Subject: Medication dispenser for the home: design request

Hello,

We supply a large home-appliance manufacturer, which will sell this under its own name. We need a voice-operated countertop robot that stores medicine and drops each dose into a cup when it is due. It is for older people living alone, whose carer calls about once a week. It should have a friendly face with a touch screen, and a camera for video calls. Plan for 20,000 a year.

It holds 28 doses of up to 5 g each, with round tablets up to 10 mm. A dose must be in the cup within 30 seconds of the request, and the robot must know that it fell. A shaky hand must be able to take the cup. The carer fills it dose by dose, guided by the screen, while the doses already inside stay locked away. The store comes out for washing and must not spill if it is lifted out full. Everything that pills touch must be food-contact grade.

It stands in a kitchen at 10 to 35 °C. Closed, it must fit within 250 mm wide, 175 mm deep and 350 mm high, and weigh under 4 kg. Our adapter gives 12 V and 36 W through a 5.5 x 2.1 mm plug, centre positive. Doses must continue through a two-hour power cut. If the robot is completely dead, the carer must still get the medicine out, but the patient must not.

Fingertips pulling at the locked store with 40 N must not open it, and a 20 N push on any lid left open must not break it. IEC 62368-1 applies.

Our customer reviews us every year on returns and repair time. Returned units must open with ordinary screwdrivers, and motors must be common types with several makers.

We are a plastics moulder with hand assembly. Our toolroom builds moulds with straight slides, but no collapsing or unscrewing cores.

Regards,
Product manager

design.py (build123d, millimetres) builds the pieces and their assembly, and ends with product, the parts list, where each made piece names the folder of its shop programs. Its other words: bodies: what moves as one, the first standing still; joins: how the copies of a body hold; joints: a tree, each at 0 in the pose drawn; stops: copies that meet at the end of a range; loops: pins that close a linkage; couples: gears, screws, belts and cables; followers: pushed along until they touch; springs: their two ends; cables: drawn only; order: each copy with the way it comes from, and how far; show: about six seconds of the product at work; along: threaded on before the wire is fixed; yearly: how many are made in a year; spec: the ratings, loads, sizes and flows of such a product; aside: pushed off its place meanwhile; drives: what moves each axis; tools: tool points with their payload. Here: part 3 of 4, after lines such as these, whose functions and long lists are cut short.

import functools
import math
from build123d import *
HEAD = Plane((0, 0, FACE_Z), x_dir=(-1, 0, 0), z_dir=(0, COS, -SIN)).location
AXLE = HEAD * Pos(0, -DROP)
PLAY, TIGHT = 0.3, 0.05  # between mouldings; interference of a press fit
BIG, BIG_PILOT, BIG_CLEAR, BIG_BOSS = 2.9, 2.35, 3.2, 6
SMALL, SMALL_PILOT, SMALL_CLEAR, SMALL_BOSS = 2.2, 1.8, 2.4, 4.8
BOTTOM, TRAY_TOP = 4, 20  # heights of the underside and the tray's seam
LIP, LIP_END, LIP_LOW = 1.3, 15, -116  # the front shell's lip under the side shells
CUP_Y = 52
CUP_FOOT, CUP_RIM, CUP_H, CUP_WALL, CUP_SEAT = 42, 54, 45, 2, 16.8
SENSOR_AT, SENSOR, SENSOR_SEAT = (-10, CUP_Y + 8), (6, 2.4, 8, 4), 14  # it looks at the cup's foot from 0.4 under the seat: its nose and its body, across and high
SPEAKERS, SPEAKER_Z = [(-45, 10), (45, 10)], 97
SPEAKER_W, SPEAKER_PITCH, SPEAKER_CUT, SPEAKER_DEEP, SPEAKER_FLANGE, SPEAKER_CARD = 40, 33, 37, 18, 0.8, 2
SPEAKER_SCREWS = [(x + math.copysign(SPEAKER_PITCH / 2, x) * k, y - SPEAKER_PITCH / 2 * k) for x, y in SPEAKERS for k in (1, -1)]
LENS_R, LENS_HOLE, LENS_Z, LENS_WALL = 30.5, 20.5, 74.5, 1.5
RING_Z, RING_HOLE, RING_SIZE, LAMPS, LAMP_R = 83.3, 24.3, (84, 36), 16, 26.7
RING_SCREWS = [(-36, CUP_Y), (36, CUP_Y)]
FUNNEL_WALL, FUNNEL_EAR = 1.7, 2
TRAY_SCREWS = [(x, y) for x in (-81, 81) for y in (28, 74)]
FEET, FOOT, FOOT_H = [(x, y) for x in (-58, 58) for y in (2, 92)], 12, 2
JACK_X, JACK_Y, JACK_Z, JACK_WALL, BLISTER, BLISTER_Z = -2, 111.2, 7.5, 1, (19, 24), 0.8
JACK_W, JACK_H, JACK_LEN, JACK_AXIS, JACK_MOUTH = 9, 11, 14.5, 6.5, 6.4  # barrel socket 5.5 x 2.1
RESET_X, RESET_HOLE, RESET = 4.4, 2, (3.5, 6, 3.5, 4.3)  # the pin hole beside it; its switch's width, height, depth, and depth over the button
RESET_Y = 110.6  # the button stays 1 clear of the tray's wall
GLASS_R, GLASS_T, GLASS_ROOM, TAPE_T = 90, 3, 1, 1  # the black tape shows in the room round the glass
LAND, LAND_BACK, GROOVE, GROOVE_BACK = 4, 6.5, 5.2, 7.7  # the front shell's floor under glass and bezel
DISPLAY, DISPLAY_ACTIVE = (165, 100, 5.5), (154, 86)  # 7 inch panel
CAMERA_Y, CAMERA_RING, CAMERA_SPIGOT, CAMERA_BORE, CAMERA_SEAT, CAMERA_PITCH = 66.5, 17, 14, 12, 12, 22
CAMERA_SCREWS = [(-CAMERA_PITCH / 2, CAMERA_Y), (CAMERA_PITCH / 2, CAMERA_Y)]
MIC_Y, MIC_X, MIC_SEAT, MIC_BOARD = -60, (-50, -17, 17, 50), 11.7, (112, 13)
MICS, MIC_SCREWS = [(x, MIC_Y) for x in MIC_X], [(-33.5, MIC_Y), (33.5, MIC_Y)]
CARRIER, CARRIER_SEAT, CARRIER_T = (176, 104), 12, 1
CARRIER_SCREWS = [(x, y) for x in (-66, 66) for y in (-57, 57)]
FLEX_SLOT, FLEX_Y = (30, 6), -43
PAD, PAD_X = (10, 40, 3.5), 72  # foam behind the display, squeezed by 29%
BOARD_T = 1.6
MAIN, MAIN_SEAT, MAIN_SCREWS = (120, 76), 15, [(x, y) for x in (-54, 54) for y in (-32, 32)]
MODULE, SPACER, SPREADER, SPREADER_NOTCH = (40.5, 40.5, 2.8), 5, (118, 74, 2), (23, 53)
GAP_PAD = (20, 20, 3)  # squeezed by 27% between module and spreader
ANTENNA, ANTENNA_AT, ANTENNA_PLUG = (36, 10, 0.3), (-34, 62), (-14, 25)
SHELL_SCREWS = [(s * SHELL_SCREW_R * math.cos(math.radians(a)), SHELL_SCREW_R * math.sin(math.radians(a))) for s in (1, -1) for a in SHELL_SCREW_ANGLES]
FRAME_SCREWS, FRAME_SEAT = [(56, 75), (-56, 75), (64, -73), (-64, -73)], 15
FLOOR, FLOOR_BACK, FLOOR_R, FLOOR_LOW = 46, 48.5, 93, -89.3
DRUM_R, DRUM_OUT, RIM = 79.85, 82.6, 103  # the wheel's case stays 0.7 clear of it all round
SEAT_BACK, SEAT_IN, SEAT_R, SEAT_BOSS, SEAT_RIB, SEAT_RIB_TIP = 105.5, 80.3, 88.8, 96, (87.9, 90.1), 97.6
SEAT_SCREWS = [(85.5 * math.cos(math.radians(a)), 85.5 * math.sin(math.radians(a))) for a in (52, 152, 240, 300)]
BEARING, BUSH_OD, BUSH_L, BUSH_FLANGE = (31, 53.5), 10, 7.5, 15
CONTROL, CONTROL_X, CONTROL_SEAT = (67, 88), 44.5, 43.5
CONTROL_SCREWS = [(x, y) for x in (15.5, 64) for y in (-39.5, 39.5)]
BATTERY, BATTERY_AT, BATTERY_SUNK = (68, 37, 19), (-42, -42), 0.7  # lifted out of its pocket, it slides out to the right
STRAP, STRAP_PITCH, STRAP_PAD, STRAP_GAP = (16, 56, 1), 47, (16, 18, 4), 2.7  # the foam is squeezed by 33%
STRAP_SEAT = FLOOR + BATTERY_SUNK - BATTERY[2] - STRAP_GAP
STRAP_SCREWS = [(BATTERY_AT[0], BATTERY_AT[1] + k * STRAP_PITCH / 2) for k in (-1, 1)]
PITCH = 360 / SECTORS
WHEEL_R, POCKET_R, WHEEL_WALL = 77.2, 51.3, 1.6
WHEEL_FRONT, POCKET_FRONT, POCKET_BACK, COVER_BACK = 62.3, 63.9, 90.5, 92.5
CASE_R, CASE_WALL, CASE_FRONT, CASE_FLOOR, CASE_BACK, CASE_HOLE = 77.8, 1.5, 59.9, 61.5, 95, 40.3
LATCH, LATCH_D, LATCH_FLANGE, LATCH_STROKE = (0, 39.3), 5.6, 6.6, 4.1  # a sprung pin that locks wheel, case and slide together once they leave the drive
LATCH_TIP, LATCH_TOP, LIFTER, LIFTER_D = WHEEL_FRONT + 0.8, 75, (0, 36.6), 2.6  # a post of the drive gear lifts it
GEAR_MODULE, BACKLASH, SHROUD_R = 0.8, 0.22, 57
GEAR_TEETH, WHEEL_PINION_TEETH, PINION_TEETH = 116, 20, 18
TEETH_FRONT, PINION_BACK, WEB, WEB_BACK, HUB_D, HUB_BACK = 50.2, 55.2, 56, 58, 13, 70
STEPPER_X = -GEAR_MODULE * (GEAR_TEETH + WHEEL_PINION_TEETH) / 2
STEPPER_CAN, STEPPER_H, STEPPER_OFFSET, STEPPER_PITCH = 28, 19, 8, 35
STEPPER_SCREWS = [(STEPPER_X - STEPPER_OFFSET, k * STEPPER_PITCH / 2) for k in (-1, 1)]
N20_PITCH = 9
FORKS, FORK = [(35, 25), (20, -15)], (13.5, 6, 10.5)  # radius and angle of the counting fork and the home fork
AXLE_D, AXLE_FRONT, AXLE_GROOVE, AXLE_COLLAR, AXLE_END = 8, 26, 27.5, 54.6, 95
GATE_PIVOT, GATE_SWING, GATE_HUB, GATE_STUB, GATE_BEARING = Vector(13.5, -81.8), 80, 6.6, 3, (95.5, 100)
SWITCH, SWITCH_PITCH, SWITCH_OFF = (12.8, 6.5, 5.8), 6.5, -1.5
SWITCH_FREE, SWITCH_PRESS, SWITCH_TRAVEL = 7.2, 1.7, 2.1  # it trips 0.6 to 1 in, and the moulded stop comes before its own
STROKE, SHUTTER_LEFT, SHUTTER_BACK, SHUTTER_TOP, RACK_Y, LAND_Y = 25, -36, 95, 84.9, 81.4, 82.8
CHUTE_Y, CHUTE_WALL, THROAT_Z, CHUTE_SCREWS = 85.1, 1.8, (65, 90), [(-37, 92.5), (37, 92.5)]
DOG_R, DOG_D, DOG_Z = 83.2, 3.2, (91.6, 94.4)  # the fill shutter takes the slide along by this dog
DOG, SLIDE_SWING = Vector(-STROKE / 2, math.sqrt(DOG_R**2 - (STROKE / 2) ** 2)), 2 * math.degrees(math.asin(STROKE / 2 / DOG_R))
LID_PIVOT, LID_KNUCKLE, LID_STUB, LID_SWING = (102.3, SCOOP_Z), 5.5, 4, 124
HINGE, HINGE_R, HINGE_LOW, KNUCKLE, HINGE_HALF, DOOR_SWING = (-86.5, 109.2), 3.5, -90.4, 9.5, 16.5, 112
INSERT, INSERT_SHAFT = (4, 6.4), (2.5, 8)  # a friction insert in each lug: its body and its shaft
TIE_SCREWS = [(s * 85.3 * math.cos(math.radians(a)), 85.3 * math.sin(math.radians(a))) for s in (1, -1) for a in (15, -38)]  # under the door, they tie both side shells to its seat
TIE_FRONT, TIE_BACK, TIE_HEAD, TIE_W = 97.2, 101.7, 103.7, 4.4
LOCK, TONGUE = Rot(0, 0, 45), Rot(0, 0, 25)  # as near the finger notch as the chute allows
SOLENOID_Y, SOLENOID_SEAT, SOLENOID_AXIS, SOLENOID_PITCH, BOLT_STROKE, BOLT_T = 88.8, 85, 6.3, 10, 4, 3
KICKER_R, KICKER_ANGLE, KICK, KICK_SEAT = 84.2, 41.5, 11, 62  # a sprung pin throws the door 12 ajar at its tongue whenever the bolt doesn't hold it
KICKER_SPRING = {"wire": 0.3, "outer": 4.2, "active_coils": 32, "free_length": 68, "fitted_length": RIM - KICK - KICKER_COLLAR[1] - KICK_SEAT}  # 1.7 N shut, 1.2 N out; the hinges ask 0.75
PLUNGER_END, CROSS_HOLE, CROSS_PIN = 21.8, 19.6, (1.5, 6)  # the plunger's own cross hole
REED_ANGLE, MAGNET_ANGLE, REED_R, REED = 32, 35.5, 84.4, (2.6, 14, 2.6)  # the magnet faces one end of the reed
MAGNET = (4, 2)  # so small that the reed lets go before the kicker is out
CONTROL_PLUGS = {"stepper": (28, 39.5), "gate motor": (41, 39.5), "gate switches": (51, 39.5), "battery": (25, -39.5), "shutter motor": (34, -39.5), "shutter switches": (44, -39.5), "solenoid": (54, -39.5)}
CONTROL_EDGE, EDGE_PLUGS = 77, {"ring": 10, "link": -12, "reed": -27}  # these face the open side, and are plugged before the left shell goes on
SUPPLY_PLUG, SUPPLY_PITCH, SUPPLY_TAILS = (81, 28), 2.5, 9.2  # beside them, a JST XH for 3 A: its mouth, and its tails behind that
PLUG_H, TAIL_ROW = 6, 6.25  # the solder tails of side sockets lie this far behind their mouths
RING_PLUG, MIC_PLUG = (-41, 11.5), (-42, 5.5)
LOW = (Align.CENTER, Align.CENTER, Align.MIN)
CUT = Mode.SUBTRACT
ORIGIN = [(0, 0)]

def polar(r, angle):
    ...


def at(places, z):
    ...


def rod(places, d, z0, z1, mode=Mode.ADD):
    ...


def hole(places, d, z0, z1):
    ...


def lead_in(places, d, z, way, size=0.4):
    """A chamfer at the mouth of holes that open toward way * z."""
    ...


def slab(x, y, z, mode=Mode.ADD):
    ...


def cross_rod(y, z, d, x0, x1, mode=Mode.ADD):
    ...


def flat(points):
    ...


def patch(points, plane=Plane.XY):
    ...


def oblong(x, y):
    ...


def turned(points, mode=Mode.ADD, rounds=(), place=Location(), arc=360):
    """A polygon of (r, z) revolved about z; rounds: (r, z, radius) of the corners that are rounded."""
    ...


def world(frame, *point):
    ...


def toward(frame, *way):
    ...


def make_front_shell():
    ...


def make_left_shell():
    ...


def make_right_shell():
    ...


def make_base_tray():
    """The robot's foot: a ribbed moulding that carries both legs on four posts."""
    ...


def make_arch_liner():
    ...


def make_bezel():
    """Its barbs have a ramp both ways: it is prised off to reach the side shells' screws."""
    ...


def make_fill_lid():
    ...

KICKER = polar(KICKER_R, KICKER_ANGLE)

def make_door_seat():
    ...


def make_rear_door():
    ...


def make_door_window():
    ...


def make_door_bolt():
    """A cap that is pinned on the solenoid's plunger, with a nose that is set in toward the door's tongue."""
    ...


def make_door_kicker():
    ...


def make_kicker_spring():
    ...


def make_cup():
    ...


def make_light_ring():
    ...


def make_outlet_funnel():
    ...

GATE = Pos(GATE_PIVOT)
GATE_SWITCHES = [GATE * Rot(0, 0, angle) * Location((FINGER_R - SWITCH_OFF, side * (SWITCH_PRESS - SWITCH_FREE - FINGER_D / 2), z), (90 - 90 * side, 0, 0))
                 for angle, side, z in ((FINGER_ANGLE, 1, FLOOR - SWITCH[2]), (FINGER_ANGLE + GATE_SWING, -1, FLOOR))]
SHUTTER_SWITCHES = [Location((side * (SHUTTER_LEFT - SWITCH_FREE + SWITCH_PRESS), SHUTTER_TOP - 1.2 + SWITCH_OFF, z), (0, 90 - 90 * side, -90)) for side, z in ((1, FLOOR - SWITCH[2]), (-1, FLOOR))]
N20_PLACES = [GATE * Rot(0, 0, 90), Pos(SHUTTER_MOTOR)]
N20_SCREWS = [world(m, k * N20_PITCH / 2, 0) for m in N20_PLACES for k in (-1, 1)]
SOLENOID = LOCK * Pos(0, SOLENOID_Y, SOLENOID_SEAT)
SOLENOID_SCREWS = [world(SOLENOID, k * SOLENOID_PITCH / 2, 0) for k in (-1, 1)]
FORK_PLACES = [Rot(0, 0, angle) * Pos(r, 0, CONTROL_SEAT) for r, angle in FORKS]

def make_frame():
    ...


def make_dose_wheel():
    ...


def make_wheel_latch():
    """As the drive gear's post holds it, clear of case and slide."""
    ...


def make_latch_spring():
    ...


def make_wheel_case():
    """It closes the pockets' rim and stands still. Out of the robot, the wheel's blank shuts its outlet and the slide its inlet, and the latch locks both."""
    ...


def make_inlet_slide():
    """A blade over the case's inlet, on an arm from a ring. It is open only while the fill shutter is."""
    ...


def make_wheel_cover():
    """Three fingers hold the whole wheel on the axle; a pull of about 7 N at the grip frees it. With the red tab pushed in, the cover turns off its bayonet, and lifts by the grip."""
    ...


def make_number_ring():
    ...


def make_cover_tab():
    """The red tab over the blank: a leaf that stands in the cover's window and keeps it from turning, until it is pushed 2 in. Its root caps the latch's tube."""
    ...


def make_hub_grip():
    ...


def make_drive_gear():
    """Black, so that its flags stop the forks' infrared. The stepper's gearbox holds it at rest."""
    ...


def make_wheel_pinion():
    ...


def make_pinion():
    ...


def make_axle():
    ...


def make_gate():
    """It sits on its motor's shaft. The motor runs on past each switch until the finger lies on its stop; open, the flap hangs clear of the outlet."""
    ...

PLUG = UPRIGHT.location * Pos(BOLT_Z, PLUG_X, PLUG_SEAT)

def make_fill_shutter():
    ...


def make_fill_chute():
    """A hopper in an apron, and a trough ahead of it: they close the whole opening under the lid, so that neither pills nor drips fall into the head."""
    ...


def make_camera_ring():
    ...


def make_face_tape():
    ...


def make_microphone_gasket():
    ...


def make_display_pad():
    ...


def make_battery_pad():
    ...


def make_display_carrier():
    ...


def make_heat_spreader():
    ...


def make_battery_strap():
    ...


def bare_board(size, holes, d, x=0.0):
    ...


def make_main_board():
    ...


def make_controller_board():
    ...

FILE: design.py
def make_microphone_board():
    return bare_board(MIC_BOARD, [(x, 0) for x, _ in MIC_SCREWS], 2.7)


def make_ring_board():
    with BuildPart() as board:
        with BuildSketch() as outline:
            Circle(LENS_R)
            Rectangle(*RING_SIZE)
            fillet(outline.vertices().filter_by(lambda v: abs(v.Y) > 1), 2)
            Circle(RING_HOLE, mode=CUT)
            with Locations(*[(x, 0) for x, _ in RING_SCREWS]):
                Circle(1.6, mode=CUT)
        extrude(amount=BOARD_T)
    return board.part


# ---- Bought pieces


def make_screw(d, length, head_d, head_h, point=0.0):
    """Pan head with a cross recess; with a point, a screw for plastics."""
    tip = [(0.1 * d, -length), (d / 2, point - length)] if point else [(0.4 * d, -length), (d / 2, 0.1 * d - length)]
    with BuildPart() as screw:
        turned([(0, -length), *tip, (d / 2, 0), (head_d / 2, 0), (head_d / 2, head_h), (0, head_h)], rounds=[(head_d / 2, head_h, 0.45 * head_h)])
        with Locations(Pos(0, 0, head_h), Location((0, 0, head_h), (0, 0, 90))):
            Box(0.55 * head_d, 0.13 * head_d, head_h, mode=CUT)
    return screw.part


def make_tapping_screw(d, length):
    return make_screw(d, length, round(1.9 * d, 1), 0.83 * d, 0.8 * d)


def make_security_screw(d, length):
    """A screw for plastics whose six-lobed recess has a pin in it."""
    head_d, head_h = round(1.9 * d, 1), 0.8 * d
    with BuildPart() as screw:
        turned([(0, -length), (0.4 * d, -length), (d / 2, 0.2 * d - length), (d / 2, 0), (head_d / 2, 0), (head_d / 2, head_h), (0, head_h)], rounds=[(head_d / 2, head_h, 0.45 * head_h)])
        with BuildSketch(Plane.XY.offset(head_h)):
            Circle(0.36 * d)
            with PolarLocations(0.36 * d, 6):
                Circle(0.11 * d)
            Circle(0.14 * d, mode=CUT)
        extrude(amount=-head_h / 2, mode=CUT)
    return screw.part


def make_sleeve(outside, bore, z0, z1):
    with BuildPart() as sleeve:
        turned(oblong((bore / 2, outside / 2), (z0, z1)))
    return sleeve.part


def make_pin(d, length):
    with BuildPart() as pin:
        Cylinder(d / 2, length, align=LOW)
        chamfer(pin.edges().filter_by(GeomType.CIRCLE), min(0.1 * d, 0.3))
    return pin.part


def make_spring_pin(d, length):
    with BuildPart() as pin:
        turned([(0.3 * d, -length / 2), (0.43 * d, -length / 2), (d / 2, 0.35 - length / 2), (d / 2, length / 2 - 0.35), (0.43 * d, length / 2), (0.3 * d, length / 2)], arc=345)
    return pin.part


def make_block(x, y, z, r=0.0):
    with BuildPart() as block:
        Box(x, y, z, align=LOW)
        if r:
            fillet(block.edges().filter_by(Axis.Z), r)
    return block.part


def make_clip():
    with BuildPart() as clip:
        turned(oblong((3, 6), (0, 0.7)))
        extrude(patch([(2, -2.6), (7, -3.2), (7, 3.2), (2, 2.6)]), 1, both=True, mode=CUT)
    return clip.part


def make_bush():
    with BuildPart() as bush:
        turned([(4.02, 1), (BUSH_FLANGE / 2, 1), (BUSH_FLANGE / 2, 0), (BUSH_OD / 2, 0), (BUSH_OD / 2, 1.8 - BUSH_L), (BUSH_OD / 2 - 0.4, 1 - BUSH_L), (4.02, 1 - BUSH_L)])
    return bush.part


def make_hinge_insert():
    """Knurled outside; its spring clips grip the shaft, which leaves toward +z."""
    (d, long), grip = INSERT, INSERT_SHAFT[0] / 2 - 0.01
    with BuildPart() as body:
        turned([(0, 0), (d / 2, 0), (d / 2, long - 0.5), (d / 2 - 0.3, long), (grip, long), (grip, 0.8), (0, 0.8)])
    return body.part


def make_hinge_insert_shaft():
    with BuildPart() as shaft:
        rod(ORIGIN, INSERT_SHAFT[0], 0.9, INSERT[1] + INSERT_SHAFT[1])
        chamfer(shaft.edges().group_by(Axis.Z)[-1], 0.4)
    return shaft.part


def make_foot():
    with BuildPart() as foot:
        turned([(0, 0), (FOOT / 2, 0), (0.42 * FOOT, -FOOT_H), (0, -FOOT_H)])
    return foot.part


def make_face_glass():
    with BuildPart() as glass:
        Cylinder(GLASS_R - GLASS_ROOM, GLASS_T, align=LOW)
        chamfer(glass.edges().filter_by(GeomType.CIRCLE), 0.3)
        hole([(0, CAMERA_Y)], CAMERA_RING + 0.4, 0, GLASS_T)
        hole(MICS, 1.2, 0, GLASS_T)
        hole([(0, MIC_Y)], 3.4, 0, GLASS_T)
        for y, d in ((CAMERA_Y, CAMERA_RING), (MIC_Y, 3)):  # camera ring and light pipe are its dowels
            lead_in([(0, y)], d + 0.4, GLASS_T, 1, 0.3)
    return glass.part


def make_light_pipe():
    with BuildPart() as pipe:
        Cylinder(1.5, MIC_SEAT - 1.2, align=LOW)
        chamfer(pipe.edges().filter_by(GeomType.CIRCLE), 0.3)
    return pipe.part


def make_display():
    with BuildPart() as display:
        Box(*DISPLAY, align=LOW)
        with Locations((0, FLEX_Y, DISPLAY[2])):
            Box(20, 4, 1, align=LOW)  # root of the flex cable
    return display.part


def make_camera():
    """Origin: the front of its board."""
    with BuildPart() as camera:
        with BuildSketch():
            RectangleRounded(CAMERA_PITCH + 6, 18, 2)
            with GridLocations(CAMERA_PITCH, 0, 2, 1):
                Circle(SMALL_CLEAR / 2, mode=CUT)
        extrude(amount=1)
        slab((-6.5, 6.5), (-6.5, 6.5), (-4.5, 0))
        turned([(0, 0), (5.7, 0), (5.7, -10), (4.2, -10), (3, -9.2), (0, -9.8)])
        slab((-9.5, 9.5), (-9, -5), (1, 2.2))  # flex socket
    return camera.part


def make_battery():
    with BuildPart() as pack:
        with BuildSketch(Plane.YZ):
            SlotOverall(*BATTERY[1:])
        extrude(amount=BATTERY[0] / 2, both=True)
        fillet([*pack.edges().group_by(Axis.X)[0], *pack.edges().group_by(Axis.X)[-1]], 0.5)
    return pack.part


def make_fork():
    with BuildPart() as fork:
        Box(*FORK, align=LOW)
        slab((-2.5, 2.5), (-4, 4), (2.5, FORK[2]), CUT)
    return fork.part


def make_cup_sensor():
    """Origin: the shoulder under its nose."""
    nose, nose_h, body, body_h = SENSOR
    with BuildPart() as sensor:
        turned([(0, -body_h), (body / 2, -body_h), (body / 2, 0), (nose / 2, 0), (nose / 2, nose_h - 0.3), (nose / 2 - 0.3, nose_h), (0, nose_h)])
        hole([(-1.3, 0), (1.3, 0)], 1.8, nose_h - 0.2, nose_h)  # emitter and receiver, with a barrier between them
    return sensor.part


def make_stepper():
    with BuildPart() as motor:
        rod([(0, -STEPPER_OFFSET)], STEPPER_CAN, -STEPPER_H, 0)
        fillet(motor.edges().group_by(Axis.Z)[0], 0.8)
        with BuildSketch():
            with Locations((0, -STEPPER_OFFSET)):
                SlotOverall(42, 7)
                with GridLocations(STEPPER_PITCH, 0, 2, 1):
                    Circle(2.1, mode=CUT)
        extrude(amount=-0.8)
        rod(ORIGIN, 9, 0, 1.5)
        slab((-7.3, 7.3), (-STEPPER_OFFSET - 17, -STEPPER_OFFSET), (1 - STEPPER_H, -1.5))  # wire cover
        hole(ORIGIN, 5.1, -6, 6)
    return motor.part


def make_stepper_shaft():
    with BuildPart() as shaft:
        rod(ORIGIN, 5, -5.9, 10)
        for side in (-1, 1):
            slab((-3, 3), (side * 1.5, side * 3), (4, 10), CUT)
    return shaft.part


def make_gear_motor():
    with BuildPart() as motor:
        slab((-6, 6), (-5, 5), (-1.5, 0))
        slab((-6, 6), (-5, 5), (-9, -8))
        rod([(4.9, -3.9), (-4.9, 3.9)], 2, -8.5, -0.5)
        rod([(-1.8, -1.8)], 5.8, -8.2, -5)
        rod(ORIGIN, 4, 0, 0.8)
        hole(ORIGIN, 3.06, -2, 2)
        hole([(-N20_PITCH / 2, 0), (N20_PITCH / 2, 0)], 1.6, -2, 2)
        with BuildSketch(Plane.XY.offset(-9)):
            Circle(6)
            Rectangle(13, 10, mode=Mode.INTERSECT)
        extrude(amount=-15)
        rod(ORIGIN, 5, -25, -24)
        with at([(-4, 0), (4, 0)], -27):
            Box(0.4, 1.8, 3, align=LOW)  # terminals
    return motor.part


def make_gear_motor_shaft():
    with BuildPart() as shaft:
        rod(ORIGIN, 3, -4.5, 10)
        slab((-2, 2), (1, 2), (1, 10), CUT)
        with BuildSketch(Plane.XY.offset(-4.5)):  # last gear
            Circle(3.3)
            with PolarLocations(3.5, 22):
                Rectangle(0.9, 0.5)
        extrude(amount=2.8)
    return shaft.part


def make_solenoid():
    with BuildPart() as solenoid:
        slab((-10, 10), (-6, 6), (0, 11))
        slab((-9, 9), (-6, 6), (1, 11), CUT)
        cross_rod(0, SOLENOID_AXIS, 8.6, -9, 9)  # coil
        hole([(-SOLENOID_PITCH / 2, 0), (SOLENOID_PITCH / 2, 0)], 2, 0, 1)
        cross_rod(0, SOLENOID_AXIS, 4.2, -4, 10, CUT)
        cross_rod(0, SOLENOID_AXIS, 1.7, -10, -4, CUT)
    return solenoid.part


def make_solenoid_plunger():
    """Switched off: the spring has pushed it out."""
    with BuildPart() as plunger:
        cross_rod(0, SOLENOID_AXIS, 4, 0, PLUNGER_END)
        slab((PLUNGER_END - 4, PLUNGER_END), (-2, 2), (SOLENOID_AXIS - 0.6, SOLENOID_AXIS + 0.6), CUT)
        hole([(CROSS_HOLE, 0)], CROSS_PIN[0], 0, 11)
        cross_rod(0, SOLENOID_AXIS, 1.5, -11, 0)
        cross_rod(0, SOLENOID_AXIS, 7.2, 16.8, 17.4)  # clip that holds the spring
    return plunger.part


def make_switch():
    long, high, thick = SWITCH
    with BuildPart() as case:
        slab((-long / 2, long / 2), (-1.5, high - 1.5), (0, thick))
        chamfer(case.edges().filter_by(Axis.Z), 0.4)
        hole([(-SWITCH_PITCH / 2, 0), (SWITCH_PITCH / 2, 0)], 2.1, 0, thick)
        with Locations(Location((SWITCH_OFF, high, thick / 2), (90, 0, 0))):
            Cylinder(0.85, high - 1.2, align=LOW, mode=CUT)
        with at([(-5.08, -3.25), (0, -3.25), (5.08, -3.25)], thick / 2):
            Box(0.5, 3.5, 1.2)  # terminals
    return case.part


def make_switch_plunger():
    with BuildPart() as plunger:
        with Locations(Location((SWITCH_OFF, SWITCH_FREE, SWITCH[2] / 2), (90, 0, 0))):
            Cylinder(0.8, SWITCH_TRAVEL + 1.6, align=LOW)
        fillet(plunger.edges().group_by(Axis.Y)[-1], 0.3)
    return plunger.part


def make_reset_switch():
    """Origin: the tip of its button, which is pressed toward -y."""
    wide, high, deep, whole = RESET
    with BuildPart() as case:
        slab((-wide / 2, wide / 2), (-whole, deep - whole), (-high / 2, high / 2))
        slab((-0.8, 0.8), (-2, 0), (-1.5, 1.5), CUT)
        with Locations((-1, -whole - 1, -2.2), (1, -whole - 1, -2.2)):
            Box(0.7, 2, 0.3)  # tags
    return case.part


def make_reset_button():
    with BuildPart() as button:
        slab((-0.75, 0.75), (-1.7, 0), (-1.45, 1.45))
    return button.part


def make_speaker():
    r = SPEAKER_CUT / 2 - 1.5
    with BuildPart() as speaker:
        with BuildSketch():
            Circle(SPEAKER_W / 2)
            with PolarLocations(0, 2, 45, 180):
                SlotCenterToCenter(SPEAKER_PITCH * math.sqrt(2), 6.4)
            with GridLocations(SPEAKER_PITCH, SPEAKER_PITCH, 2, 2):
                Circle(1.6, mode=CUT)
        extrude(amount=SPEAKER_FLANGE)
        turned([(0, -SPEAKER_DEEP), (14, -SPEAKER_DEEP), (14, -16), (15, -16), (15, -10), (14, -10), (14, -8), (r - 0.5, -8), (r + 0.9, 0), (SPEAKER_W / 2 - 0.5, 0), (SPEAKER_W / 2 - 0.5, SPEAKER_CARD), (0, SPEAKER_CARD)])
        turned([(0, -2.3), (5.6, -4.3), (r - 3.7, 1.2), (r + 0.5, 1.2), (r + 0.5, 3), (0, 3)], CUT)  # cone and dust cap
        for x in (-3, 3):
            slab((x - 1.2, x + 1.2), (-r - 0.7, -13), (-9.5, -9))  # tags
    return speaker.part

def make_jack():
    """Origin: the middle of its mouth; the plug enters from +y, and its flat base is uppermost."""
    with BuildPart() as jack:
        slab((-JACK_W / 2, JACK_W / 2), (-3.5, 0), (JACK_AXIS - JACK_H, JACK_AXIS))
        slab((-JACK_W / 2, JACK_W / 2), (-JACK_LEN, 0), (0, JACK_AXIS))
        with Locations(Rot(90, 0, 0)):
            Cylinder(4, JACK_LEN, align=LOW)
            Cylinder(JACK_MOUTH / 2, 9.5, align=LOW, mode=CUT)
            rod(ORIGIN, 2, 1, 10)
        for x in (-2, 2):
            slab((x - 0.2, x + 0.2), (-JACK_LEN - 3.5, -JACK_LEN), (0.3, 2.7))  # tags
    return jack.part


def make_tablet():
    with BuildPart() as tablet:
        Cylinder(5.5, 4.5, align=LOW)
        fillet(tablet.edges().filter_by(GeomType.CIRCLE), 1.6)
    return tablet.part


# ---- Where things stand

OVER = Rot(180, 0, 0)
CONTROLLER = AXLE * Pos(0, 0, CONTROL_SEAT) * OVER
MAIN_BOARD = HEAD * Pos(0, 0, MAIN_SEAT)
MIC_PLACE = HEAD * Pos(0, MIC_Y, MIC_SEAT)
RING_BOARD = Pos(0, CUP_Y, RING_Z + BOARD_T) * OVER
STEPPER = AXLE * Pos(STEPPER_X, 0, FLOOR)
WHEEL_ROTOR = STEPPER * Rot(0, 0, 180 / WHEEL_PINION_TEETH)
GEAR_MOTORS = [AXLE * m * Pos(0, 0, FLOOR) for m in N20_PLACES]
ROTORS = [m * Rot(0, 0, angle) for m, angle in zip(GEAR_MOTORS, (-90, 90))]
SWITCHES = [AXLE * s for s in GATE_SWITCHES + SHUTTER_SWITCHES]
SWITCH_SCREWS = [s * Pos(SWITCH_PITCH / 2, 0, SWITCH[2] / 2) * turn * Pos(0, 0, SWITCH[2] / 2) for s, turn in zip(SWITCHES, (OVER, Location(), OVER, Location()))]
PRESSED = [SWITCH_PRESS, 0, SWITCH_PRESS, 0]
INSERTS = [AXLE * Location((side * (HINGE_HALF - 0.2), *HINGE), (0, -side * 90, 0)) for side in (1, -1)]
REED_PLACE = AXLE * Rot(0, 0, REED_ANGLE) * Pos(REED_R, 0, RIM - REED[2])
SPEAKER_PLACES = [Location((x, y, SPEAKER_Z), (180, 0, math.copysign(90, -x))) for x, y in SPEAKERS]
JACK, RESET_PLACE = Pos(JACK_X, JACK_Y, JACK_Z), Pos(RESET_X, RESET_Y, JACK_Z)
SENSOR_PLACE = Pos(*SENSOR_AT, SENSOR_SEAT)
MODULE_SEAT = MAIN_SEAT + BOARD_T


def places(frame, points, z, turn=Location()):
    return [frame * Pos(p.X, p.Y, z) * turn for p in flat(points)]


if __name__ == "__main__":
    floor = Location()
    short_screw, screw, long_screw = make_tapping_screw(BIG, 8), make_tapping_screw(BIG, 9.5), make_tapping_screw(BIG, 13)
    small_screw, tie_screw = make_tapping_screw(SMALL, 6.5), make_tapping_screw(SMALL, 8)
    stepper_screw, board_screw = make_tapping_screw(3.5, 9.5), make_screw(3, 12, 5.6, 2.4)
    motor_screw, solenoid_screw, switch_screw = make_screw(1.6, 4, 3.2, 1.3), make_screw(2, 3, 4, 1.6), make_screw(2, 12, 4, 0.5, 1.6)
    pad, gasket, standoff, spacer = make_display_pad(), make_microphone_gasket(), make_sleeve(4.2, 3, 0, MAIN_SEAT - CARRIER_SEAT), make_sleeve(6, 3.2, 0, SPACER)
    motor, motor_shaft, switch, plunger = make_gear_motor(), make_gear_motor_shaft(), make_switch(), make_switch_plunger()
    insert, insert_shaft = make_hinge_insert(), make_hinge_insert_shaft()
    bush, fork, speaker, foot, tablet = make_bush(), make_fork(), make_speaker(), make_foot(), make_tablet()
    assembly = Compound(children=[
        HEAD * make_front_shell(),  # Front shell-1
        HEAD * make_left_shell(),  # Left shell-1
        HEAD * make_right_shell(),  # Right shell-1
        HEAD * make_bezel(),  # Bezel-1
        HEAD * make_fill_lid(),  # Fill lid-1
        floor * make_base_tray(),  # Base tray-1
        floor * make_arch_liner(),  # Arch liner-1
        # face
        HEAD * make_face_glass(),  # Face glass-1
        HEAD * Pos(0, 0, GLASS_T) * make_face_tape(),  # Face tape-1
        HEAD * Pos(0, CAMERA_Y) * make_camera_ring(),  # Camera ring-1
        HEAD * Pos(0, CAMERA_Y, CAMERA_SEAT) * make_camera(),  # Camera-1
        HEAD * Pos(0, MIC_Y) * make_light_pipe(),  # Light pipe-1
        HEAD * Pos(0, 0, GLASS_T) * make_block(*DISPLAY_ACTIVE, TAPE_T, 11.5),  # Optical bond-1
        HEAD * Pos(0, 0, LAND) * make_display(),  # Display-1
        *[p * pad for p in places(HEAD, [(-PAD_X, 0), (PAD_X, 0)], CARRIER_SEAT - PAD[2])],  # Display pad
        HEAD * Pos(0, 0, CARRIER_SEAT) * make_display_carrier(),  # Display carrier-1
        *[p * standoff for p in places(HEAD, MAIN_SCREWS, CARRIER_SEAT)],  # Standoff
        MAIN_BOARD * make_main_board(),  # Main board-1
        HEAD * Pos(0, 0, MODULE_SEAT) * make_block(*MODULE),  # Compute module-1
        HEAD * Pos(0, 0, MODULE_SEAT + MODULE[2]) * make_block(*GAP_PAD),  # Thermal pad-1
        *[p * spacer for p in places(HEAD, MAIN_SCREWS, MODULE_SEAT)],  # Spacer
        HEAD * Pos(0, 0, MODULE_SEAT + SPACER) * make_heat_spreader(),  # Heat spreader-1
        *[p * gasket for p in places(HEAD, MICS, MIC_SEAT - 1)],  # Microphone gasket
        MIC_PLACE * make_microphone_board(),  # Microphone board-1
        HEAD * Pos(*ANTENNA_AT, LAND_BACK) * make_block(*ANTENNA),  # Antenna-1
        # frame and wheel
        AXLE * make_frame(),  # Frame-1
        *[p * bush for p in (AXLE * Pos(0, 0, BEARING[0]) * OVER, AXLE * Pos(0, 0, BEARING[1]))],  # Bush
        AXLE * make_axle(),  # Axle-1
        AXLE * Pos(0, 0, BEARING[0] - 2.6) * make_sleeve(16, 8.4, 0, 1.6),  # Thrust washer-1
        AXLE * Pos(0, 0, AXLE_GROOVE + 0.05) * make_clip(),  # Axle clip-1
        AXLE * make_drive_gear(),  # Drive gear-1
        AXLE * make_wheel_case(),  # Wheel case-1
        AXLE * make_inlet_slide(),  # Inlet slide-1
        AXLE * make_dose_wheel(),  # Dose wheel-1
        AXLE * Pos(*LATCH) * make_wheel_latch(),  # Wheel latch-1
        AXLE * Pos(*LATCH, LATCH_TOP) * make_latch_spring(),  # Latch spring-1
        AXLE * make_wheel_cover(),  # Wheel cover-1
        AXLE * Pos(0, 0, POCKET_BACK - 0.25) * make_number_ring(),  # Number ring-1
        AXLE * make_cover_tab(),  # Cover tab-1
        AXLE * make_hub_grip(),  # Hub grip-1
        STEPPER * Rot(0, 0, -90) * make_stepper(),  # Stepper-1
        WHEEL_ROTOR * make_stepper_shaft(),  # Stepper shaft-1
        WHEEL_ROTOR * Pos(0, 0, 4) * make_wheel_pinion(),  # Wheel pinion-1
        CONTROLLER * make_controller_board(),  # Controller board-1
        *[AXLE * p * fork for p in FORK_PLACES],  # Optical fork
        AXLE * Pos(*BATTERY_AT, FLOOR + BATTERY_SUNK - BATTERY[2] / 2) * make_battery(),  # Battery-1
        AXLE * Pos(*BATTERY_AT, STRAP_SEAT - STRAP[2]) * make_battery_strap(),  # Battery strap-1
        AXLE * Pos(*BATTERY_AT, STRAP_SEAT) * make_battery_pad(),  # Battery pad-1
        # gate, shutter and lock
        GEAR_MOTORS[0] * motor,  # Gate motor-1
        ROTORS[0] * motor_shaft,  # Gate motor shaft-1
        GEAR_MOTORS[1] * motor,  # Gear motor-1
        ROTORS[1] * motor_shaft,  # Gear motor shaft-1
        ROTORS[1] * Pos(0, 0, TEETH_FRONT - FLOOR) * make_pinion(),  # Pinion-1
        *[p * switch for p in SWITCHES],  # End switch
        *[p * Pos(0, -pressed) * plunger for p, pressed in zip(SWITCHES, PRESSED)],  # End switch plunger
        AXLE * GATE * make_gate(),  # Gate-1
        AXLE * make_fill_shutter(),  # Fill shutter-1
        AXLE * make_fill_chute(),  # Fill chute-1
        AXLE * SOLENOID * make_solenoid(),  # Solenoid-1
        AXLE * SOLENOID * make_solenoid_plunger(),  # Solenoid plunger-1
        AXLE * LOCK * make_door_bolt(),  # Door bolt-1
        AXLE * SOLENOID * Pos(CROSS_HOLE, 0, SOLENOID_AXIS) * make_spring_pin(*CROSS_PIN),  # Bolt pin-1
        AXLE * PLUG * make_security_screw(SMALL, 4.5),  # Release screw-1
        # rear door
        AXLE * make_door_seat(),  # Door seat-1
        AXLE * make_rear_door(),  # Rear door-1
        AXLE * make_door_window(),  # Door window-1
        *[p * insert for p in INSERTS],  # Hinge insert
        *[p * insert_shaft for p in INSERTS],  # Hinge insert shaft
        AXLE * Pos(polar(REED_R, MAGNET_ANGLE)) * Pos(0, 0, SEAT_BACK + PLAY + 0.2) * make_pin(*MAGNET),  # Door magnet-1
        AXLE * Pos(KICKER) * make_door_kicker(),  # Door kicker-1
        AXLE * Pos(KICKER) * Pos(0, 0, KICK_SEAT) * make_kicker_spring(),  # Kicker spring-1
        REED_PLACE * make_block(*REED, 0.5),  # Reed switch-1
        # cup bay and base
        Pos(0, CUP_Y) * make_light_ring(),  # Light ring-1
        RING_BOARD * make_ring_board(),  # Ring board-1
        floor * make_outlet_funnel(),  # Outlet funnel-1
        *[p * speaker for p in SPEAKER_PLACES],  # Speaker
        SENSOR_PLACE * make_cup_sensor(),  # Cup sensor-1
        JACK * make_jack(),  # Power socket-1
        RESET_PLACE * make_reset_switch(),  # Reset switch-1
        RESET_PLACE * make_reset_button(),  # Reset button-1
        *[p * foot for p in places(floor, FEET, FOOT_H)],  # Foot
        Pos(0, CUP_Y, CUP_SEAT) * make_cup(),  # Cup-1
        *[p * tablet for p in places(floor, [(4, CUP_Y - 7), (-9, CUP_Y + 1)], CUP_SEAT + 3)],  # Tablet
        # screws
        *[p * short_screw for p in places(HEAD, CARRIER_SCREWS, CARRIER_SEAT + CARRIER_T)],  # Carrier screw
        *[p * board_screw for p in places(HEAD, MAIN_SCREWS, MODULE_SEAT + SPACER + SPREADER[2])],  # Main board screw
        *[p * small_screw for p in places(HEAD, CAMERA_SCREWS, CAMERA_SEAT + 1)],  # Camera screw
        *[p * small_screw for p in places(HEAD, MIC_SCREWS, MIC_SEAT + BOARD_T)],  # Microphone screw
        *[p * screw for p in places(HEAD, FRAME_SCREWS, FRAME_SEAT + 2.5)],  # Frame screw
        *[p * screw for p in places(HEAD, SHELL_SCREWS, LIP_END - 2.3, OVER)],  # Shell screw
        *[p * small_screw for p in places(CONTROLLER, CONTROL_SCREWS, BOARD_T)],  # Controller screw
        *[p * stepper_screw for p in places(AXLE, STEPPER_SCREWS, FLOOR - 0.8, OVER)],  # Stepper screw
        *[p * motor_screw for p in places(AXLE, N20_SCREWS, FLOOR_BACK)],  # Gear motor screw
        *[p * solenoid_screw for p in places(AXLE, SOLENOID_SCREWS, SOLENOID_SEAT - 2, OVER)],  # Solenoid screw
        *[p * screw for p in places(AXLE, STRAP_SCREWS, STRAP_SEAT - STRAP[2], OVER)],  # Strap screw
        *[p * switch_screw for p in SWITCH_SCREWS],  # Switch screw
        *[p * short_screw for p in places(AXLE, CHUTE_SCREWS, FLOOR_BACK + 2.05)],  # Chute screw
        *[p * screw for p in places(AXLE, SEAT_SCREWS, SEAT_BOSS - 2.5, OVER)],  # Seat screw
        *[p * tie_screw for p in places(AXLE, TIE_SCREWS, TIE_HEAD)],  # Tie screw
        *[p * short_screw for p in places(floor, SPEAKER_SCREWS, SPEAKER_Z)],  # Speaker screw
        *[p * long_screw for p in places(floor, RING_SCREWS, RING_Z + BOARD_T + FUNNEL_EAR)],  # Funnel screw
        *[p * long_screw for p in places(floor, TRAY_SCREWS, TRAY_TOP - 2.5, OVER)],  # Tray screw
    ])


# ---- The product


def xyz(v):
    return [round(c, 3) for c in v]


def copies(name, count):
    return [f"{name}-{k + 1}" for k in range(count)]


def made(name, material, finish, **more):
    return {name: {"folder": name.lower().replace(" ", "_"), "material": material, "finish": finish, **more}}


def unit(name, material, finish, grams, **more):
    return {"bought": name, "material": material, "finish": finish, "grams": grams, **more}


def tapped(d, pitch, spacing, depth):
    return [{"male": False, "d": d, "pitch": pitch, "from": [x, 0, 0], "to": [x, 0, depth]} for x in (-spacing / 2, spacing / 2)]


def joint(name, kind, frame, point, axis, **more):
    return {"name": name, "type": kind, "on": "frame", "moves": name, "at": xyz(world(frame, *point)), "axis": xyz(toward(frame, *axis)), **more}


def put(names, way, travel=30):
    return {"put": [names] if isinstance(names, str) else names, "from": xyz(way), "travel": travel}


def twist(name, angle, travel):
    """It comes in along the wheel's axis, and is then turned home."""
    return {**put(name, REAR, travel), "turn": {"at": xyz(AXLE.position), "axis": xyz(REAR), "angle": angle}}


def terminals(place, point, out, row, pitch):
    """Where wires end: their middle, the way they leave, the way they lie side by side, and their pitch."""
    return world(place, *point), toward(place, *out).normalized(), toward(place, *row), pitch


def plug(name, shift=0):
    """A socket of the controller; shift: along its row, to the pair of pins that is meant."""
    if name in EDGE_PLUGS:
        return socket(CONTROLLER, (CONTROL_EDGE, EDGE_PLUGS[name] + shift), (1, 0), 2.4, 2)
    x, y = CONTROL_PLUGS[name]
    return terminals(CONTROLLER, (x + shift, y, BOARD_T + PLUG_H), (0, 0, 1), (1, 0, 0), 2)


def supply(pin):
    """The wires in the supply's socket that have their middle at this pin."""
    x, y = SUPPLY_PLUG
    return socket(CONTROLLER, (x, y + (pin - 4) * SUPPLY_PITCH), (1, 0), 3.4, SUPPLY_PITCH)


def socket(board, mouth, out, height, pitch):
    return terminals(board, (*mouth, BOARD_T + height), (*out, 0), (-out[1], out[0], 0), pitch)


def wires(d, colours, start, via, end, twist=0):
    """Wires side by side from one set of terminals to a socket, through points of AXLE or vectors of the world. The colours go by that socket's pins, the lowest first.
    twist: degrees that they turn about each other on the way, so that between two sockets each pin meets its like."""
    p = [start[0], *[q if isinstance(q, Vector) else world(AXLE, *q) for q in via], end[0]]
    steps = [(b - a).normalized() for a, b in zip(p, p[1:])]
    ways = [start[1], *[(a + b).normalized() for a, b in zip(steps, steps[1:])], -end[1]]
    sides = [start[2] * start[3]]
    for way in ways[1:-1]:
        sides.append((sides[-1] - way * sides[-1].dot(way)).normalized().rotate(Axis((0, 0, 0), way), twist / len(steps)) * d)
    sides = [side * math.copysign(1, end[2].dot(sides[-1])) for side in sides] + [end[2] * end[3]]
    return [{"d": d, "finish": f"{colour} rubber", "through": [["frame", xyz(q + side * (k - len(colours) / 2 + 0.5)), xyz(way)] for q, side, way in zip(p, sides, ways)]} for k, colour in enumerate(colours)]


ROW_X, ROW_Y = (1, 0, 0), (0, 1, 0)
SWITCH_WAYS = [[(39.5, -73.5, 36.5), (44, -62, 30.5), (48, -47, 28)], [(-11.5, -83, 36), (-6, -74, 30), (12, -64, 29.5), (36, -56, 27), (51, -46, 27)],
               [(-49.6, 81, 36.5), (-44, 74, 28), (-25, 67, 27), (8, 61, 29), (35, 51, 28.5)], [(49.6, 81, 36.5), (46.5, 74, 28.5), (46, 60, 29), (46, 48, 28.5)]]
UP_THE_LEG = [Vector(*p) for p in ((-30, 93, 8.6), (-66, 94, 9.3), (-80, 91, 13.5), (-83.5, 86, 26), (-76.5, 72, 48), (-69.5, 56, 70), (-62, 43, 90), (-56, 32, 110))]
PAIR, SIGNAL, RIBBON, FLEX = ("red", "black"), ("yellow", "black"), ("red", "black", "black", "white", "yellow", "blue"), ("orange",) * 2
WHITE, NATURAL, BOARD = "#f1f0ec plastic", "#e6e3d8 plastic", "green plastic"
STEPPER_NAME = "geared stepper motor 28BYJ-48, 5 V 0.2 A, 1:64, 0.034 N m at 15 rpm"
N20_NAME, GATE_N20_NAME = "micro metal gear motor N20, 6 V, 60 rpm", "micro metal gear motor N20, 6 V, 30 rpm"
SOLENOID_NAME, SWITCH_NAME = "open-frame solenoid 0420, 6 ohm, 4.2 V 3 W, or 6 to 12 V in pulses, stroke 4, spring return", "sealed subminiature microswitch, long-stroke pin plunger, travel 2.1, 0.75 N, 12 V 2 A"
INSERT_NAME, RESET_NAME = "torque hinge insert 4 x 14.4, knurled body and shaft, 0.06 N m", "tactile switch 3.5 x 6 x 4.3 with solder tags, 12 V 50 mA"
FACE_NAME = "7 inch touch display 1024 x 600, MIPI DSI, 5 V 2 W, vacuum-bonded by its maker to a toughened cover glass 178 x 3, with mounting tape"
REAR, ALONG, UP, LEFT = toward(HEAD, 0, 0, 1), toward(HEAD, 0, 1, 0), Vector(0, 0, 1), Vector(-1, 0, 0)
SWITCH_JOINTS = ["gate shut", "gate open", "shutter shut", "shutter open"]
RACK_RATIO = -360 / (math.pi * GEAR_MODULE * PINION_TEETH)

product = {
    "name": "Pria home medication robot",
    "yearly": 20000,
    "pieces": {
        **made("Front shell", "PC-ABS", WHITE), **made("Left shell", "PC-ABS", WHITE), **made("Right shell", "PC-ABS", WHITE),
        **made("Base tray", "PC-ABS", WHITE), **made("Arch liner", "PC-ABS", WHITE), **made("Bezel", "PC-ABS", "#f7f8fa plastic"),
        **made("Fill lid", "PC-ABS", WHITE), **made("Door seat", "PBT-GF30", WHITE), **made("Rear door", "PC-ABS", WHITE),
        **made("Door window", "PC", "clear"), **made("Light ring", "PC", "clear"),
        **made("Frame", "PBT-GF30", "#c9cbcc plastic"), **made("Hub grip", "ABS", "#a9a9ab plastic"),
        **made("Dose wheel", "PP", "#8d9294 plastic"), **made("Wheel case", "PP", "#8d9294 plastic"),  # all that pills touch is of a food-contact grade
        **made("Wheel cover", "copolyester", "clear"), **made("Cup", "copolyester", "clear"),
        **made("Outlet funnel", "copolyester", "clear"), **made("Fill chute", "copolyester", "clear"),
        **made("Cover tab", "PP", "#c0392b plastic", flexible=True), **made("Drive gear", "acetal (POM)", "black plastic"), **made("Gate", "acetal (POM)", NATURAL),
        **made("Fill shutter", "acetal (POM)", NATURAL), **made("Door bolt", "acetal (POM)", NATURAL),
        **made("Inlet slide", "acetal (POM)", NATURAL), **made("Wheel latch", "acetal (POM)", "#8d9294 plastic"), **made("Door kicker", "stainless steel 304", "stainless steel"),
        **made("Latch spring", "stainless steel 304", "stainless steel"), **made("Kicker spring", "spring steel", "steel"),
        **made("Wheel pinion", "PA6", "black plastic"), **made("Pinion", "PA6", "black plastic"),
        **made("Axle", "stainless steel 304", "stainless steel"), **made("Camera ring", "aluminium 6061-T6", "dark grey anodised aluminium"),
        **made("Display carrier", "galvanised steel DX51D", "zinc steel"), **made("Battery strap", "galvanised steel DX51D", "zinc steel"),
        **made("Heat spreader", "aluminium 5052-H32", "aluminium"),
        **made("Display pad", "foam", "black foam"), **made("Microphone gasket", "foam", "black foam"), **made("Battery pad", "foam", "black foam"),
        **made("Number ring", "PET", "#b7c6dc plastic"),
        **made("Main board", "FR4", BOARD), **made("Controller board", "FR4", BOARD), **made("Microphone board", "FR4", BOARD), **made("Ring board", "FR4", "white plastic"),
        "Face glass": unit(FACE_NAME, "glass", "#08090b plastic", 186), "Optical bond": unit(FACE_NAME, "silicone", "clear", 13),
        "Display": unit(FACE_NAME, "glass", "black plastic", 170), "Face tape": unit(FACE_NAME, "foam", "black foam", 2),
        "Camera": unit("HD camera module 1080p, MIPI CSI, 3.3 V 0.3 W", "PC", "black plastic", 4),
        "Light pipe": unit("light pipe 3 x 10.5", "PC", "clear", 0.1),
        "Compute module": unit("ARM compute module 40 x 40, 2 GB, 16 GB flash, Wi-Fi and Bluetooth, 5 V 3 W", "FR4", "steel", 9),
        "Thermal pad": unit("thermal gap pad 20 x 20 x 3, Shore 00 25, 3 W/m K", "silicone", "#9db4d0 rubber", 3),
        "Antenna": unit("flex antenna 2.4 and 5 GHz, self-adhesive, 36 x 10", "PET", "black plastic", 0.5),
        "Battery": unit("lithium-ion pack 2 x 18650, 7.2 V 2.6 Ah, with protection and thermistor", "steel", "#2b62b8 plastic", 100),
        "Speaker": unit("loudspeaker 40 mm, 4 ohm 3 W", "steel", "blackened steel", 44),
        "Power socket": unit("DC power socket 5.5 x 2.1 with solder tags, 24 V 3 A", "pbt", "black plastic", 1.65),
        "Optical fork": unit("slotted optical sensor, 5 mm gap, 5 V 20 mA", "PC", "black plastic", 0.8),
        "Cup sensor": unit("sealed reflective infrared sensor 8 x 6.4, range 0.2 to 3, with barrier, daylight filter and leads, 20 mA", "PC", "black plastic", 0.4),
        "Reed switch": unit("cased reed switch 14 x 2.6, normally open, 15 to 20 AT, 10 W 0.5 A", "pbt", "black plastic", 0.3),
        "Stepper": unit(STEPPER_NAME, "steel", "zinc steel", 40.5), "Stepper shaft": unit(STEPPER_NAME, "brass", "brass", 2),
        "Gear motor": unit(N20_NAME, "steel", "zinc steel", 8.5, threads=tapped(1.6, 0.35, N20_PITCH, -1.5)), "Gear motor shaft": unit(N20_NAME, "steel", "steel", 1.5),
        "Gate motor": unit(GATE_N20_NAME, "steel", "zinc steel", 8.5, threads=tapped(1.6, 0.35, N20_PITCH, -1.5)), "Gate motor shaft": unit(GATE_N20_NAME, "steel", "steel", 1.5),
        "Solenoid": unit(SOLENOID_NAME, "steel", "zinc steel", 10.3, threads=tapped(2, 0.4, SOLENOID_PITCH, 1)), "Solenoid plunger": unit(SOLENOID_NAME, "steel", "nickel", 2.15),
        "End switch": unit(SWITCH_NAME, "pbt", "black plastic", 0.5), "End switch plunger": unit(SWITCH_NAME, "pbt", "red plastic", 0.01),
        "Reset switch": unit(RESET_NAME, "pbt", "black plastic", 0.12), "Reset button": unit(RESET_NAME, "pbt", WHITE, 0.01),
        "Hinge insert": unit(INSERT_NAME, "steel", "nickel", 0.4), "Hinge insert shaft": unit(INSERT_NAME, "hardened steel", "hardened steel", 0.5),
        "Bush": unit("flanged plain bush 8 x 10 x 7.5, flange 15, plastic", "acetal", "#d8c24a plastic", 0.45),
        "Spacer": unit("round spacer M3 x 5, bore 3.2, outside 6, nylon", "PA6", NATURAL, 0.1),
        "Bolt pin": unit("slotted spring pin ISO 8752 1.5 x 6, heavy duty", "spring steel", "blackened steel", 0.05),
        "Switch screw": unit("wafer-head screw for plastics 2 x 12, head 4 x 0.5", "steel", "zinc steel", 0.3, threads=[{"male": True, "d": 2, "pitch": -0.9, "from": [0, 0, 0], "to": [0, 0, -12]}]),
        "Release screw": unit("security screw for plastics 2.2 x 4.5, pan head, pin Torx T6", "stainless steel", "stainless steel", 0.25, threads=[{"male": True, "d": SMALL, "pitch": -1, "from": [0, 0, 0], "to": [0, 0, -4.5]}]),
        "Tablet": unit("tablet 11 x 4.5", "lactose", "#7fd6d2 plastic", 0.5, prop=True),
        "Standoff": {"bought": "STANDOFF M3x3"}, "Thrust washer": {"bought": "NYLON M8"}, "Axle clip": {"bought": "DIN6799 6"},
        "Door magnet": {"bought": "MAGNET 4x2"}, "Foot": {"bought": "FOOT 12x2", "finish": "grey rubber"},
        **{f"{name} screw": {"bought": "TAPPING 2.9x8"} for name in ("Carrier", "Chute", "Speaker")},
        **{f"{name} screw": {"bought": "TAPPING 2.9x9.5"} for name in ("Frame", "Shell", "Strap", "Seat")},
        **{f"{name} screw": {"bought": "TAPPING 2.9x13"} for name in ("Funnel", "Tray")},
        **{f"{name} screw": {"bought": "TAPPING 2.2x6.5"} for name in ("Camera", "Microphone", "Controller")}, "Tie screw": {"bought": "TAPPING 2.2x8"},
        "Stepper screw": {"bought": "TAPPING 3.5x9.5"}, "Main board screw": {"bought": "ISO7045 M3x12"},
        "Gear motor screw": {"bought": "ISO7045 M1.6x4"}, "Solenoid screw": {"bought": "ISO7045 M2x3"},  # both with a thread-locking patch
    },
    "bodies": {
        "frame": ["Front shell-1"],
        "wheel": ["Axle-1", "Axle clip-1", "Drive gear-1", "Dose wheel-1", "Wheel cover-1", "Number ring-1", "Cover tab-1", "Hub grip-1",
                  "Wheel latch-1", "Latch spring-1"],  # case, slide, wheel and cover pull off the axle as one, and the latch then drops
        "wheel rotor": ["Stepper shaft-1", "Wheel pinion-1"],
        "gate": ["Gate-1", "Gate motor shaft-1"],
        "shutter": ["Fill shutter-1"], "shutter rotor": ["Gear motor shaft-1", "Pinion-1"],
        "inlet": ["Inlet slide-1"], "kicker": ["Door kicker-1"],
        "bolt": ["Solenoid plunger-1", "Door bolt-1", "Bolt pin-1"],
        "door": ["Rear door-1", "Door window-1", "Door magnet-1", *copies("Hinge insert shaft", 2)],
        "lid": ["Fill lid-1"],
        "reset": ["Reset button-1"],
        **{name: [plunger] for name, plunger in zip(SWITCH_JOINTS, copies("End switch plunger", 4))},
    },
    "joins": [
        ["Face tape-1", "Front shell-1", "glue"], ["Cup sensor-1", "Arch liner-1", "glue"], ["Battery pad-1", "Battery strap-1", "glue"],
        ["Camera ring-1", "Front shell-1", "glue"], ["Light pipe-1", "Front shell-1", "glue"], ["Antenna-1", "Front shell-1", "glue"], ["Bezel-1", "Front shell-1", "snap"], ["Arch liner-1", "Front shell-1", "glue"],
        *[[pad, "Display carrier-1", "glue"] for pad in copies("Display pad", 2)],
        *[[gasket, "Microphone board-1", "glue"] for gasket in copies("Microphone gasket", 4)],
        *[[standoff, "Display carrier-1", "press"] for standoff in copies("Standoff", 4)],  # they clinch in the sheet
        ["Compute module-1", "Main board-1", "solder"],
        ["Thermal pad-1", "Compute module-1", "glue"],  # by its own tack
        *[[fork, "Controller board-1", "solder"] for fork in copies("Optical fork", 2)],
        *[[piece, "Frame-1", "press"] for piece in copies("Bush", 2)], ["Drive gear-1", "Axle-1", "press"], ["Axle clip-1", "Axle-1", "snap"],
        ["Wheel cover-1", "Axle-1", "snap"], ["Cover tab-1", "Dose wheel-1", "weld"],  # ultrasonically
        ["Hub grip-1", "Wheel cover-1", "glue"], ["Number ring-1", "Wheel cover-1", "glue"],
        ["Wheel pinion-1", "Stepper shaft-1", "press"], ["Pinion-1", "Gear motor shaft-1", "press"], ["Gate-1", "Gate motor shaft-1", "press"],
        ["Bolt pin-1", "Solenoid plunger-1", "press"], ["Bolt pin-1", "Door bolt-1", "press"], ["Reed switch-1", "Door seat-1", "glue"],
        ["Door window-1", "Rear door-1", "glue"], ["Door magnet-1", "Rear door-1", "glue"], ["Power socket-1", "Arch liner-1", "press"], ["Reset switch-1", "Arch liner-1", "glue"],
        *[[body, "Door seat-1", "press"] for body in copies("Hinge insert", 2)], *[[shaft, "Rear door-1", "press"] for shaft in copies("Hinge insert shaft", 2)],
        *[[foot, "Base tray-1", "glue"] for foot in copies("Foot", 4)],
        ["Cup-1", "Arch liner-1", "rests"], *[[tablet, "Cup-1", "rests"] for tablet in copies("Tablet", 2)],
    ],
    "joints": [
        joint("wheel", "hinge", AXLE, (0, 0, WEB), (0, 0, 1)),  # it runs the negative way, and backs off only to clear a jam
        joint("wheel rotor", "hinge", STEPPER, (0, 0, 0), (0, 0, 1)),
        joint("gate", "hinge", AXLE * GATE, (0, 0, WEB), (0, 0, 1), range=[0, GATE_SWING]),
        joint("shutter", "slide", AXLE, (0, SHUTTER_TOP, POCKET_FRONT), (1, 0, 0), range=[0, STROKE]),
        joint("shutter rotor", "hinge", GEAR_MOTORS[1], (0, 0, 0), (0, 0, 1)),
        joint("inlet", "hinge", AXLE, (0, 0, CASE_FLOOR), (0, 0, -1), range=[0, round(SLIDE_SWING, 2)]),
        joint("kicker", "slide", AXLE, (KICKER.X, KICKER.Y, RIM), (0, 0, 1), range=[0, KICK]),
        joint("bolt", "slide", AXLE * SOLENOID, (0, 0, SOLENOID_AXIS), (-1, 0, 0), range=[0, BOLT_STROKE]),
        joint("door", "hinge", AXLE, (0, *HINGE), (1, 0, 0), range=[0, DOOR_SWING], after={"bolt": BOLT_STROKE},
              holds_by=["Hinge insert-1", "Hinge insert shaft-1"]),  # both inserts hold 0.12 N m; the door's weight asks 0.08 at most
        joint("lid", "hinge", HEAD, (0, *LID_PIVOT), (-1, 0, 0), range=[0, LID_SWING], holds_by="hand"),
        joint("reset", "slide", RESET_PLACE, (0, 0, 0), (0, -1, 0), range=[0, 0.25]),  # by a paper clip
        *[joint(name, "slide", place, (SWITCH_OFF, SWITCH_FREE, SWITCH[2] / 2), (0, -1, 0), range=[-pressed, SWITCH_TRAVEL - pressed]) for name, place, pressed in zip(SWITCH_JOINTS, SWITCHES, PRESSED)],
    ],
    "stops": [
        *[{"joint": "gate", "at": end, "between": ["Gate-1", "Frame-1"]} for end in (0, GATE_SWING)],
        {"joint": "door", "at": DOOR_SWING, "between": ["Rear door-1", "Left shell-1"]},  # pushed a degree further, its rim lies on the table, which takes the load
        *[{"joint": "shutter", "at": end, "between": ["Fill shutter-1", "Frame-1"]} for end in (0, STROKE)],
        {"joint": "kicker", "at": KICK, "between": ["Door kicker-1", "Door seat-1"]},
        {"joint": "lid", "at": 0, "between": ["Fill lid-1", "Fill chute-1"]},
        {"joint": "lid", "at": LID_SWING, "between": ["Fill lid-1", "Left shell-1"]},
    ],
    "loops": [{"between": ["shutter", "inlet"], "type": "slot", "at": xyz(world(AXLE, DOG.X, DOG.Y, sum(DOG_Z) / 2)), "axis": xyz(REAR), "along": xyz(ALONG)}],
    "springs": [{"copy": "Kicker spring-1", "from": ["frame", xyz(world(AXLE, KICKER.X, KICKER.Y, KICK_SEAT))],
                 "to": ["kicker", xyz(world(AXLE, KICKER.X, KICKER.Y, KICK_SEAT + KICKER_SPRING["fitted_length"]))]}],
    "couples": [
        {"follows": "wheel rotor", "drive": "wheel", "ratio": -GEAR_TEETH / WHEEL_PINION_TEETH, "between": ["Wheel pinion-1", "Drive gear-1"]},
        {"follows": "shutter rotor", "drive": "shutter", "ratio": RACK_RATIO, "between": ["Pinion-1", "Fill shutter-1"]},
    ],
    "followers": [
        {"joint": "kicker", "between": ["Door kicker-1", "Rear door-1"], "toward": 1},
        *[{"joint": name, "between": [plunger, cam], "toward": -1} for name, plunger, cam in zip(SWITCH_JOINTS, copies("End switch plunger", 4), ("Gate-1", "Gate-1", "Fill shutter-1", "Fill shutter-1"))],
    ],
    "drives": [
        {"joint": "wheel", "by": ["Stepper-1", "Stepper shaft-1"], "rated": 0.18, "peak": 0.19, "speed": 15},
        {"joint": "gate", "by": ["Gate motor-1", "Gate motor shaft-1"], "rated": 0.06, "peak": 0.18, "speed": 120},
        {"joint": "shutter", "by": ["Gear motor-1", "Gear motor shaft-1"], "rated": 5.5, "peak": 16, "speed": 25},
        {"joint": "bolt", "by": ["Solenoid-1", "Solenoid plunger-1"], "rated": 0.6, "peak": 4, "speed": 80},  # rated at 3 W; a pulse gives 1 N from an empty pack and 4 N from the adapter, against 0.4 N of drag
    ],

    "tools": [{"on": "Dose wheel-1", "at": xyz(world(AXLE, *tuple(polar((POCKET_R + WHEEL_R) / 2, 90 + PITCH))[:2], (POCKET_FRONT + POCKET_BACK) / 2)), "payload_kg": 0.14}],  # all 28 doses of 5 g, taken at one pocket
    # Rails: 12 V 3 A from the adapter charges the pack (7.2 V, backup, behind a switch that the processor holds on). The higher of the two feeds
    # the solenoid (transistor, 1 to 1.8 A for 0.1 s; a resettable fuse of 0.35 A cuts a coil that stays on) and the controller's converter, 5 V 3 A.
    # 5 V feeds the main board (link), lamps and infrared curtain (ring) and the 3.3 V regulator; through a soft-starting switch that the door's reed works,
    # it feeds the stepper (four transistors, 0.2 A) and both gear motors (double H-bridge, 0.4 A each).
    # End switches, reed switch, reset switch and cup sensor (supply), forks and the ring's curtain go to the processor; the pack's thermistor goes to the charger.
    # The main board drives speakers (3 W each), display, camera and microphones. There is no stop button: opening the door cuts the motors.
    "cables": [
        *wires(1.4, PAIR, terminals(JACK, (0, -JACK_LEN - 3.5, 1.5), (0, -1, 0), ROW_X, 4), [Vector(-9, 87, 9.5), *UP_THE_LEG, (55, -64, 38), (76, -53, 38), (92, -34, 38.5)], supply(1.5)),
        *wires(0.9, SIGNAL, terminals(RESET_PLACE, (0, -RESET[3] - 2, -2.2), (0, -1, 0), ROW_X, 2),
               [Vector(5.3, 100, 6), Vector(5.3, 94, 8), Vector(-6, 84.5, 13), *[p - Vector(0, 2.5) for p in UP_THE_LEG], (54, -65, 35.5), (74, -53, 36), (89, -37, 37.5)], supply(3.5)),
        *wires(0.8, ("red", "white", "black"), terminals(SENSOR_PLACE, (0, SENSOR[2] / 2, -2), (0, 1, 0), ROW_X, 1),
               [Vector(-11.5, 76, 12), Vector(-19, 90, 11), *[p + Vector(0, 2.8) for p in UP_THE_LEG], (56, -63, 40.5), (73, -50, 40), (87, -41, 39)], supply(6)),
        *wires(0.8, RIBBON, socket(RING_BOARD, RING_PLUG, (-1, 0), 1.5, 1), [Vector(-50, 40, 86), Vector(-51, 38, 100), (48, -77, 41), (51, -59, 34), (68, -45, 33), (86, -29, 33), (89, -16, 37)], plug("ring")),
        *wires(1.3, ("red", "white", "black"), terminals(AXLE, (BATTERY_AT[0] - BATTERY[0] / 2, -33, 34), (-1, 0, 0), (0, 0, 1), 1.5),
               [(-88, -27, 30), (-94, -5, 27), (-90, 22, 27), (-70, 46, 30), (-45, 55, 33), (-25, 55.5, 34), (0, 53, 31), (18, 50.5, 27)], plug("battery")),
        *wires(1, ("blue", "pink", "yellow", "orange", "red"), terminals(STEPPER, (-25, 0, -15), (-1, 0, 0), ROW_Y, 2),
               [(-88, 10, 32), (-80, 24, 33), (-60, 27, 35), (-40, 25, 36), (-23, 18, 36), (-17, 0, 36), (-11, -15, 35), (1, -30, 33), (6, -45, 30), (17, -53, 27.5), (26, -47, 27.5)], plug("stepper")),
        *wires(1, PAIR, terminals(GEAR_MOTORS[0], (0, -0.9, -26.2), (0, -1, 0), ROW_X, 8), [(23, -77, 19.5), (29, -64, 22), (38, -48, 26)], plug("gate motor")),
        *wires(1, PAIR, terminals(GEAR_MOTORS[1], (0, -0.9, -26.2), (0, -1, 0), ROW_X, 8), [(8, 62, 20), (22, 57, 23), (32, 47, 27)], plug("shutter motor")),
        *[wire for place, via, name, side in zip(SWITCHES, SWITCH_WAYS, ("gate", "gate", "shutter", "shutter"), (-1, 1, -1, 1))
          for wire in wires(0.9, SIGNAL, terminals(place, (0, -5, SWITCH[2] / 2), (0, -1, side / 2), ROW_X, 10.16), via, plug(f"{name} switches", 2 * side))],
        *wires(1, PAIR, terminals(AXLE * SOLENOID, (-5, 3, 9.4), (-1, 0.2, 0.8), ROW_Y, 1.2), [*[world(AXLE * SOLENOID, *p) for p in ((-10, 3, 11.6), (-19, 4.5, 7), (-30, 2, -4))], (-84.5, 27, 62), (-84.2, 25.7, 46),
               (-80, 31, 39.5), (-66, 46, 39), (-45, 58, 39), (-25, 58.5, 39), (0, 58, 36), (32, 57, 32), (50, 48, 28.5)], plug("solenoid")),
        *wires(0.9, SIGNAL, terminals(REED_PLACE, (0, -REED[1] / 2, REED[2] / 2), (0, -1, 0), ROW_X, 1), [(78.2, 34.5, 97), (79.5, 33.8, 85), (82.4, 35, 60), (82.6, 35, 46), (85, 31, 40.5)], plug("reed")),
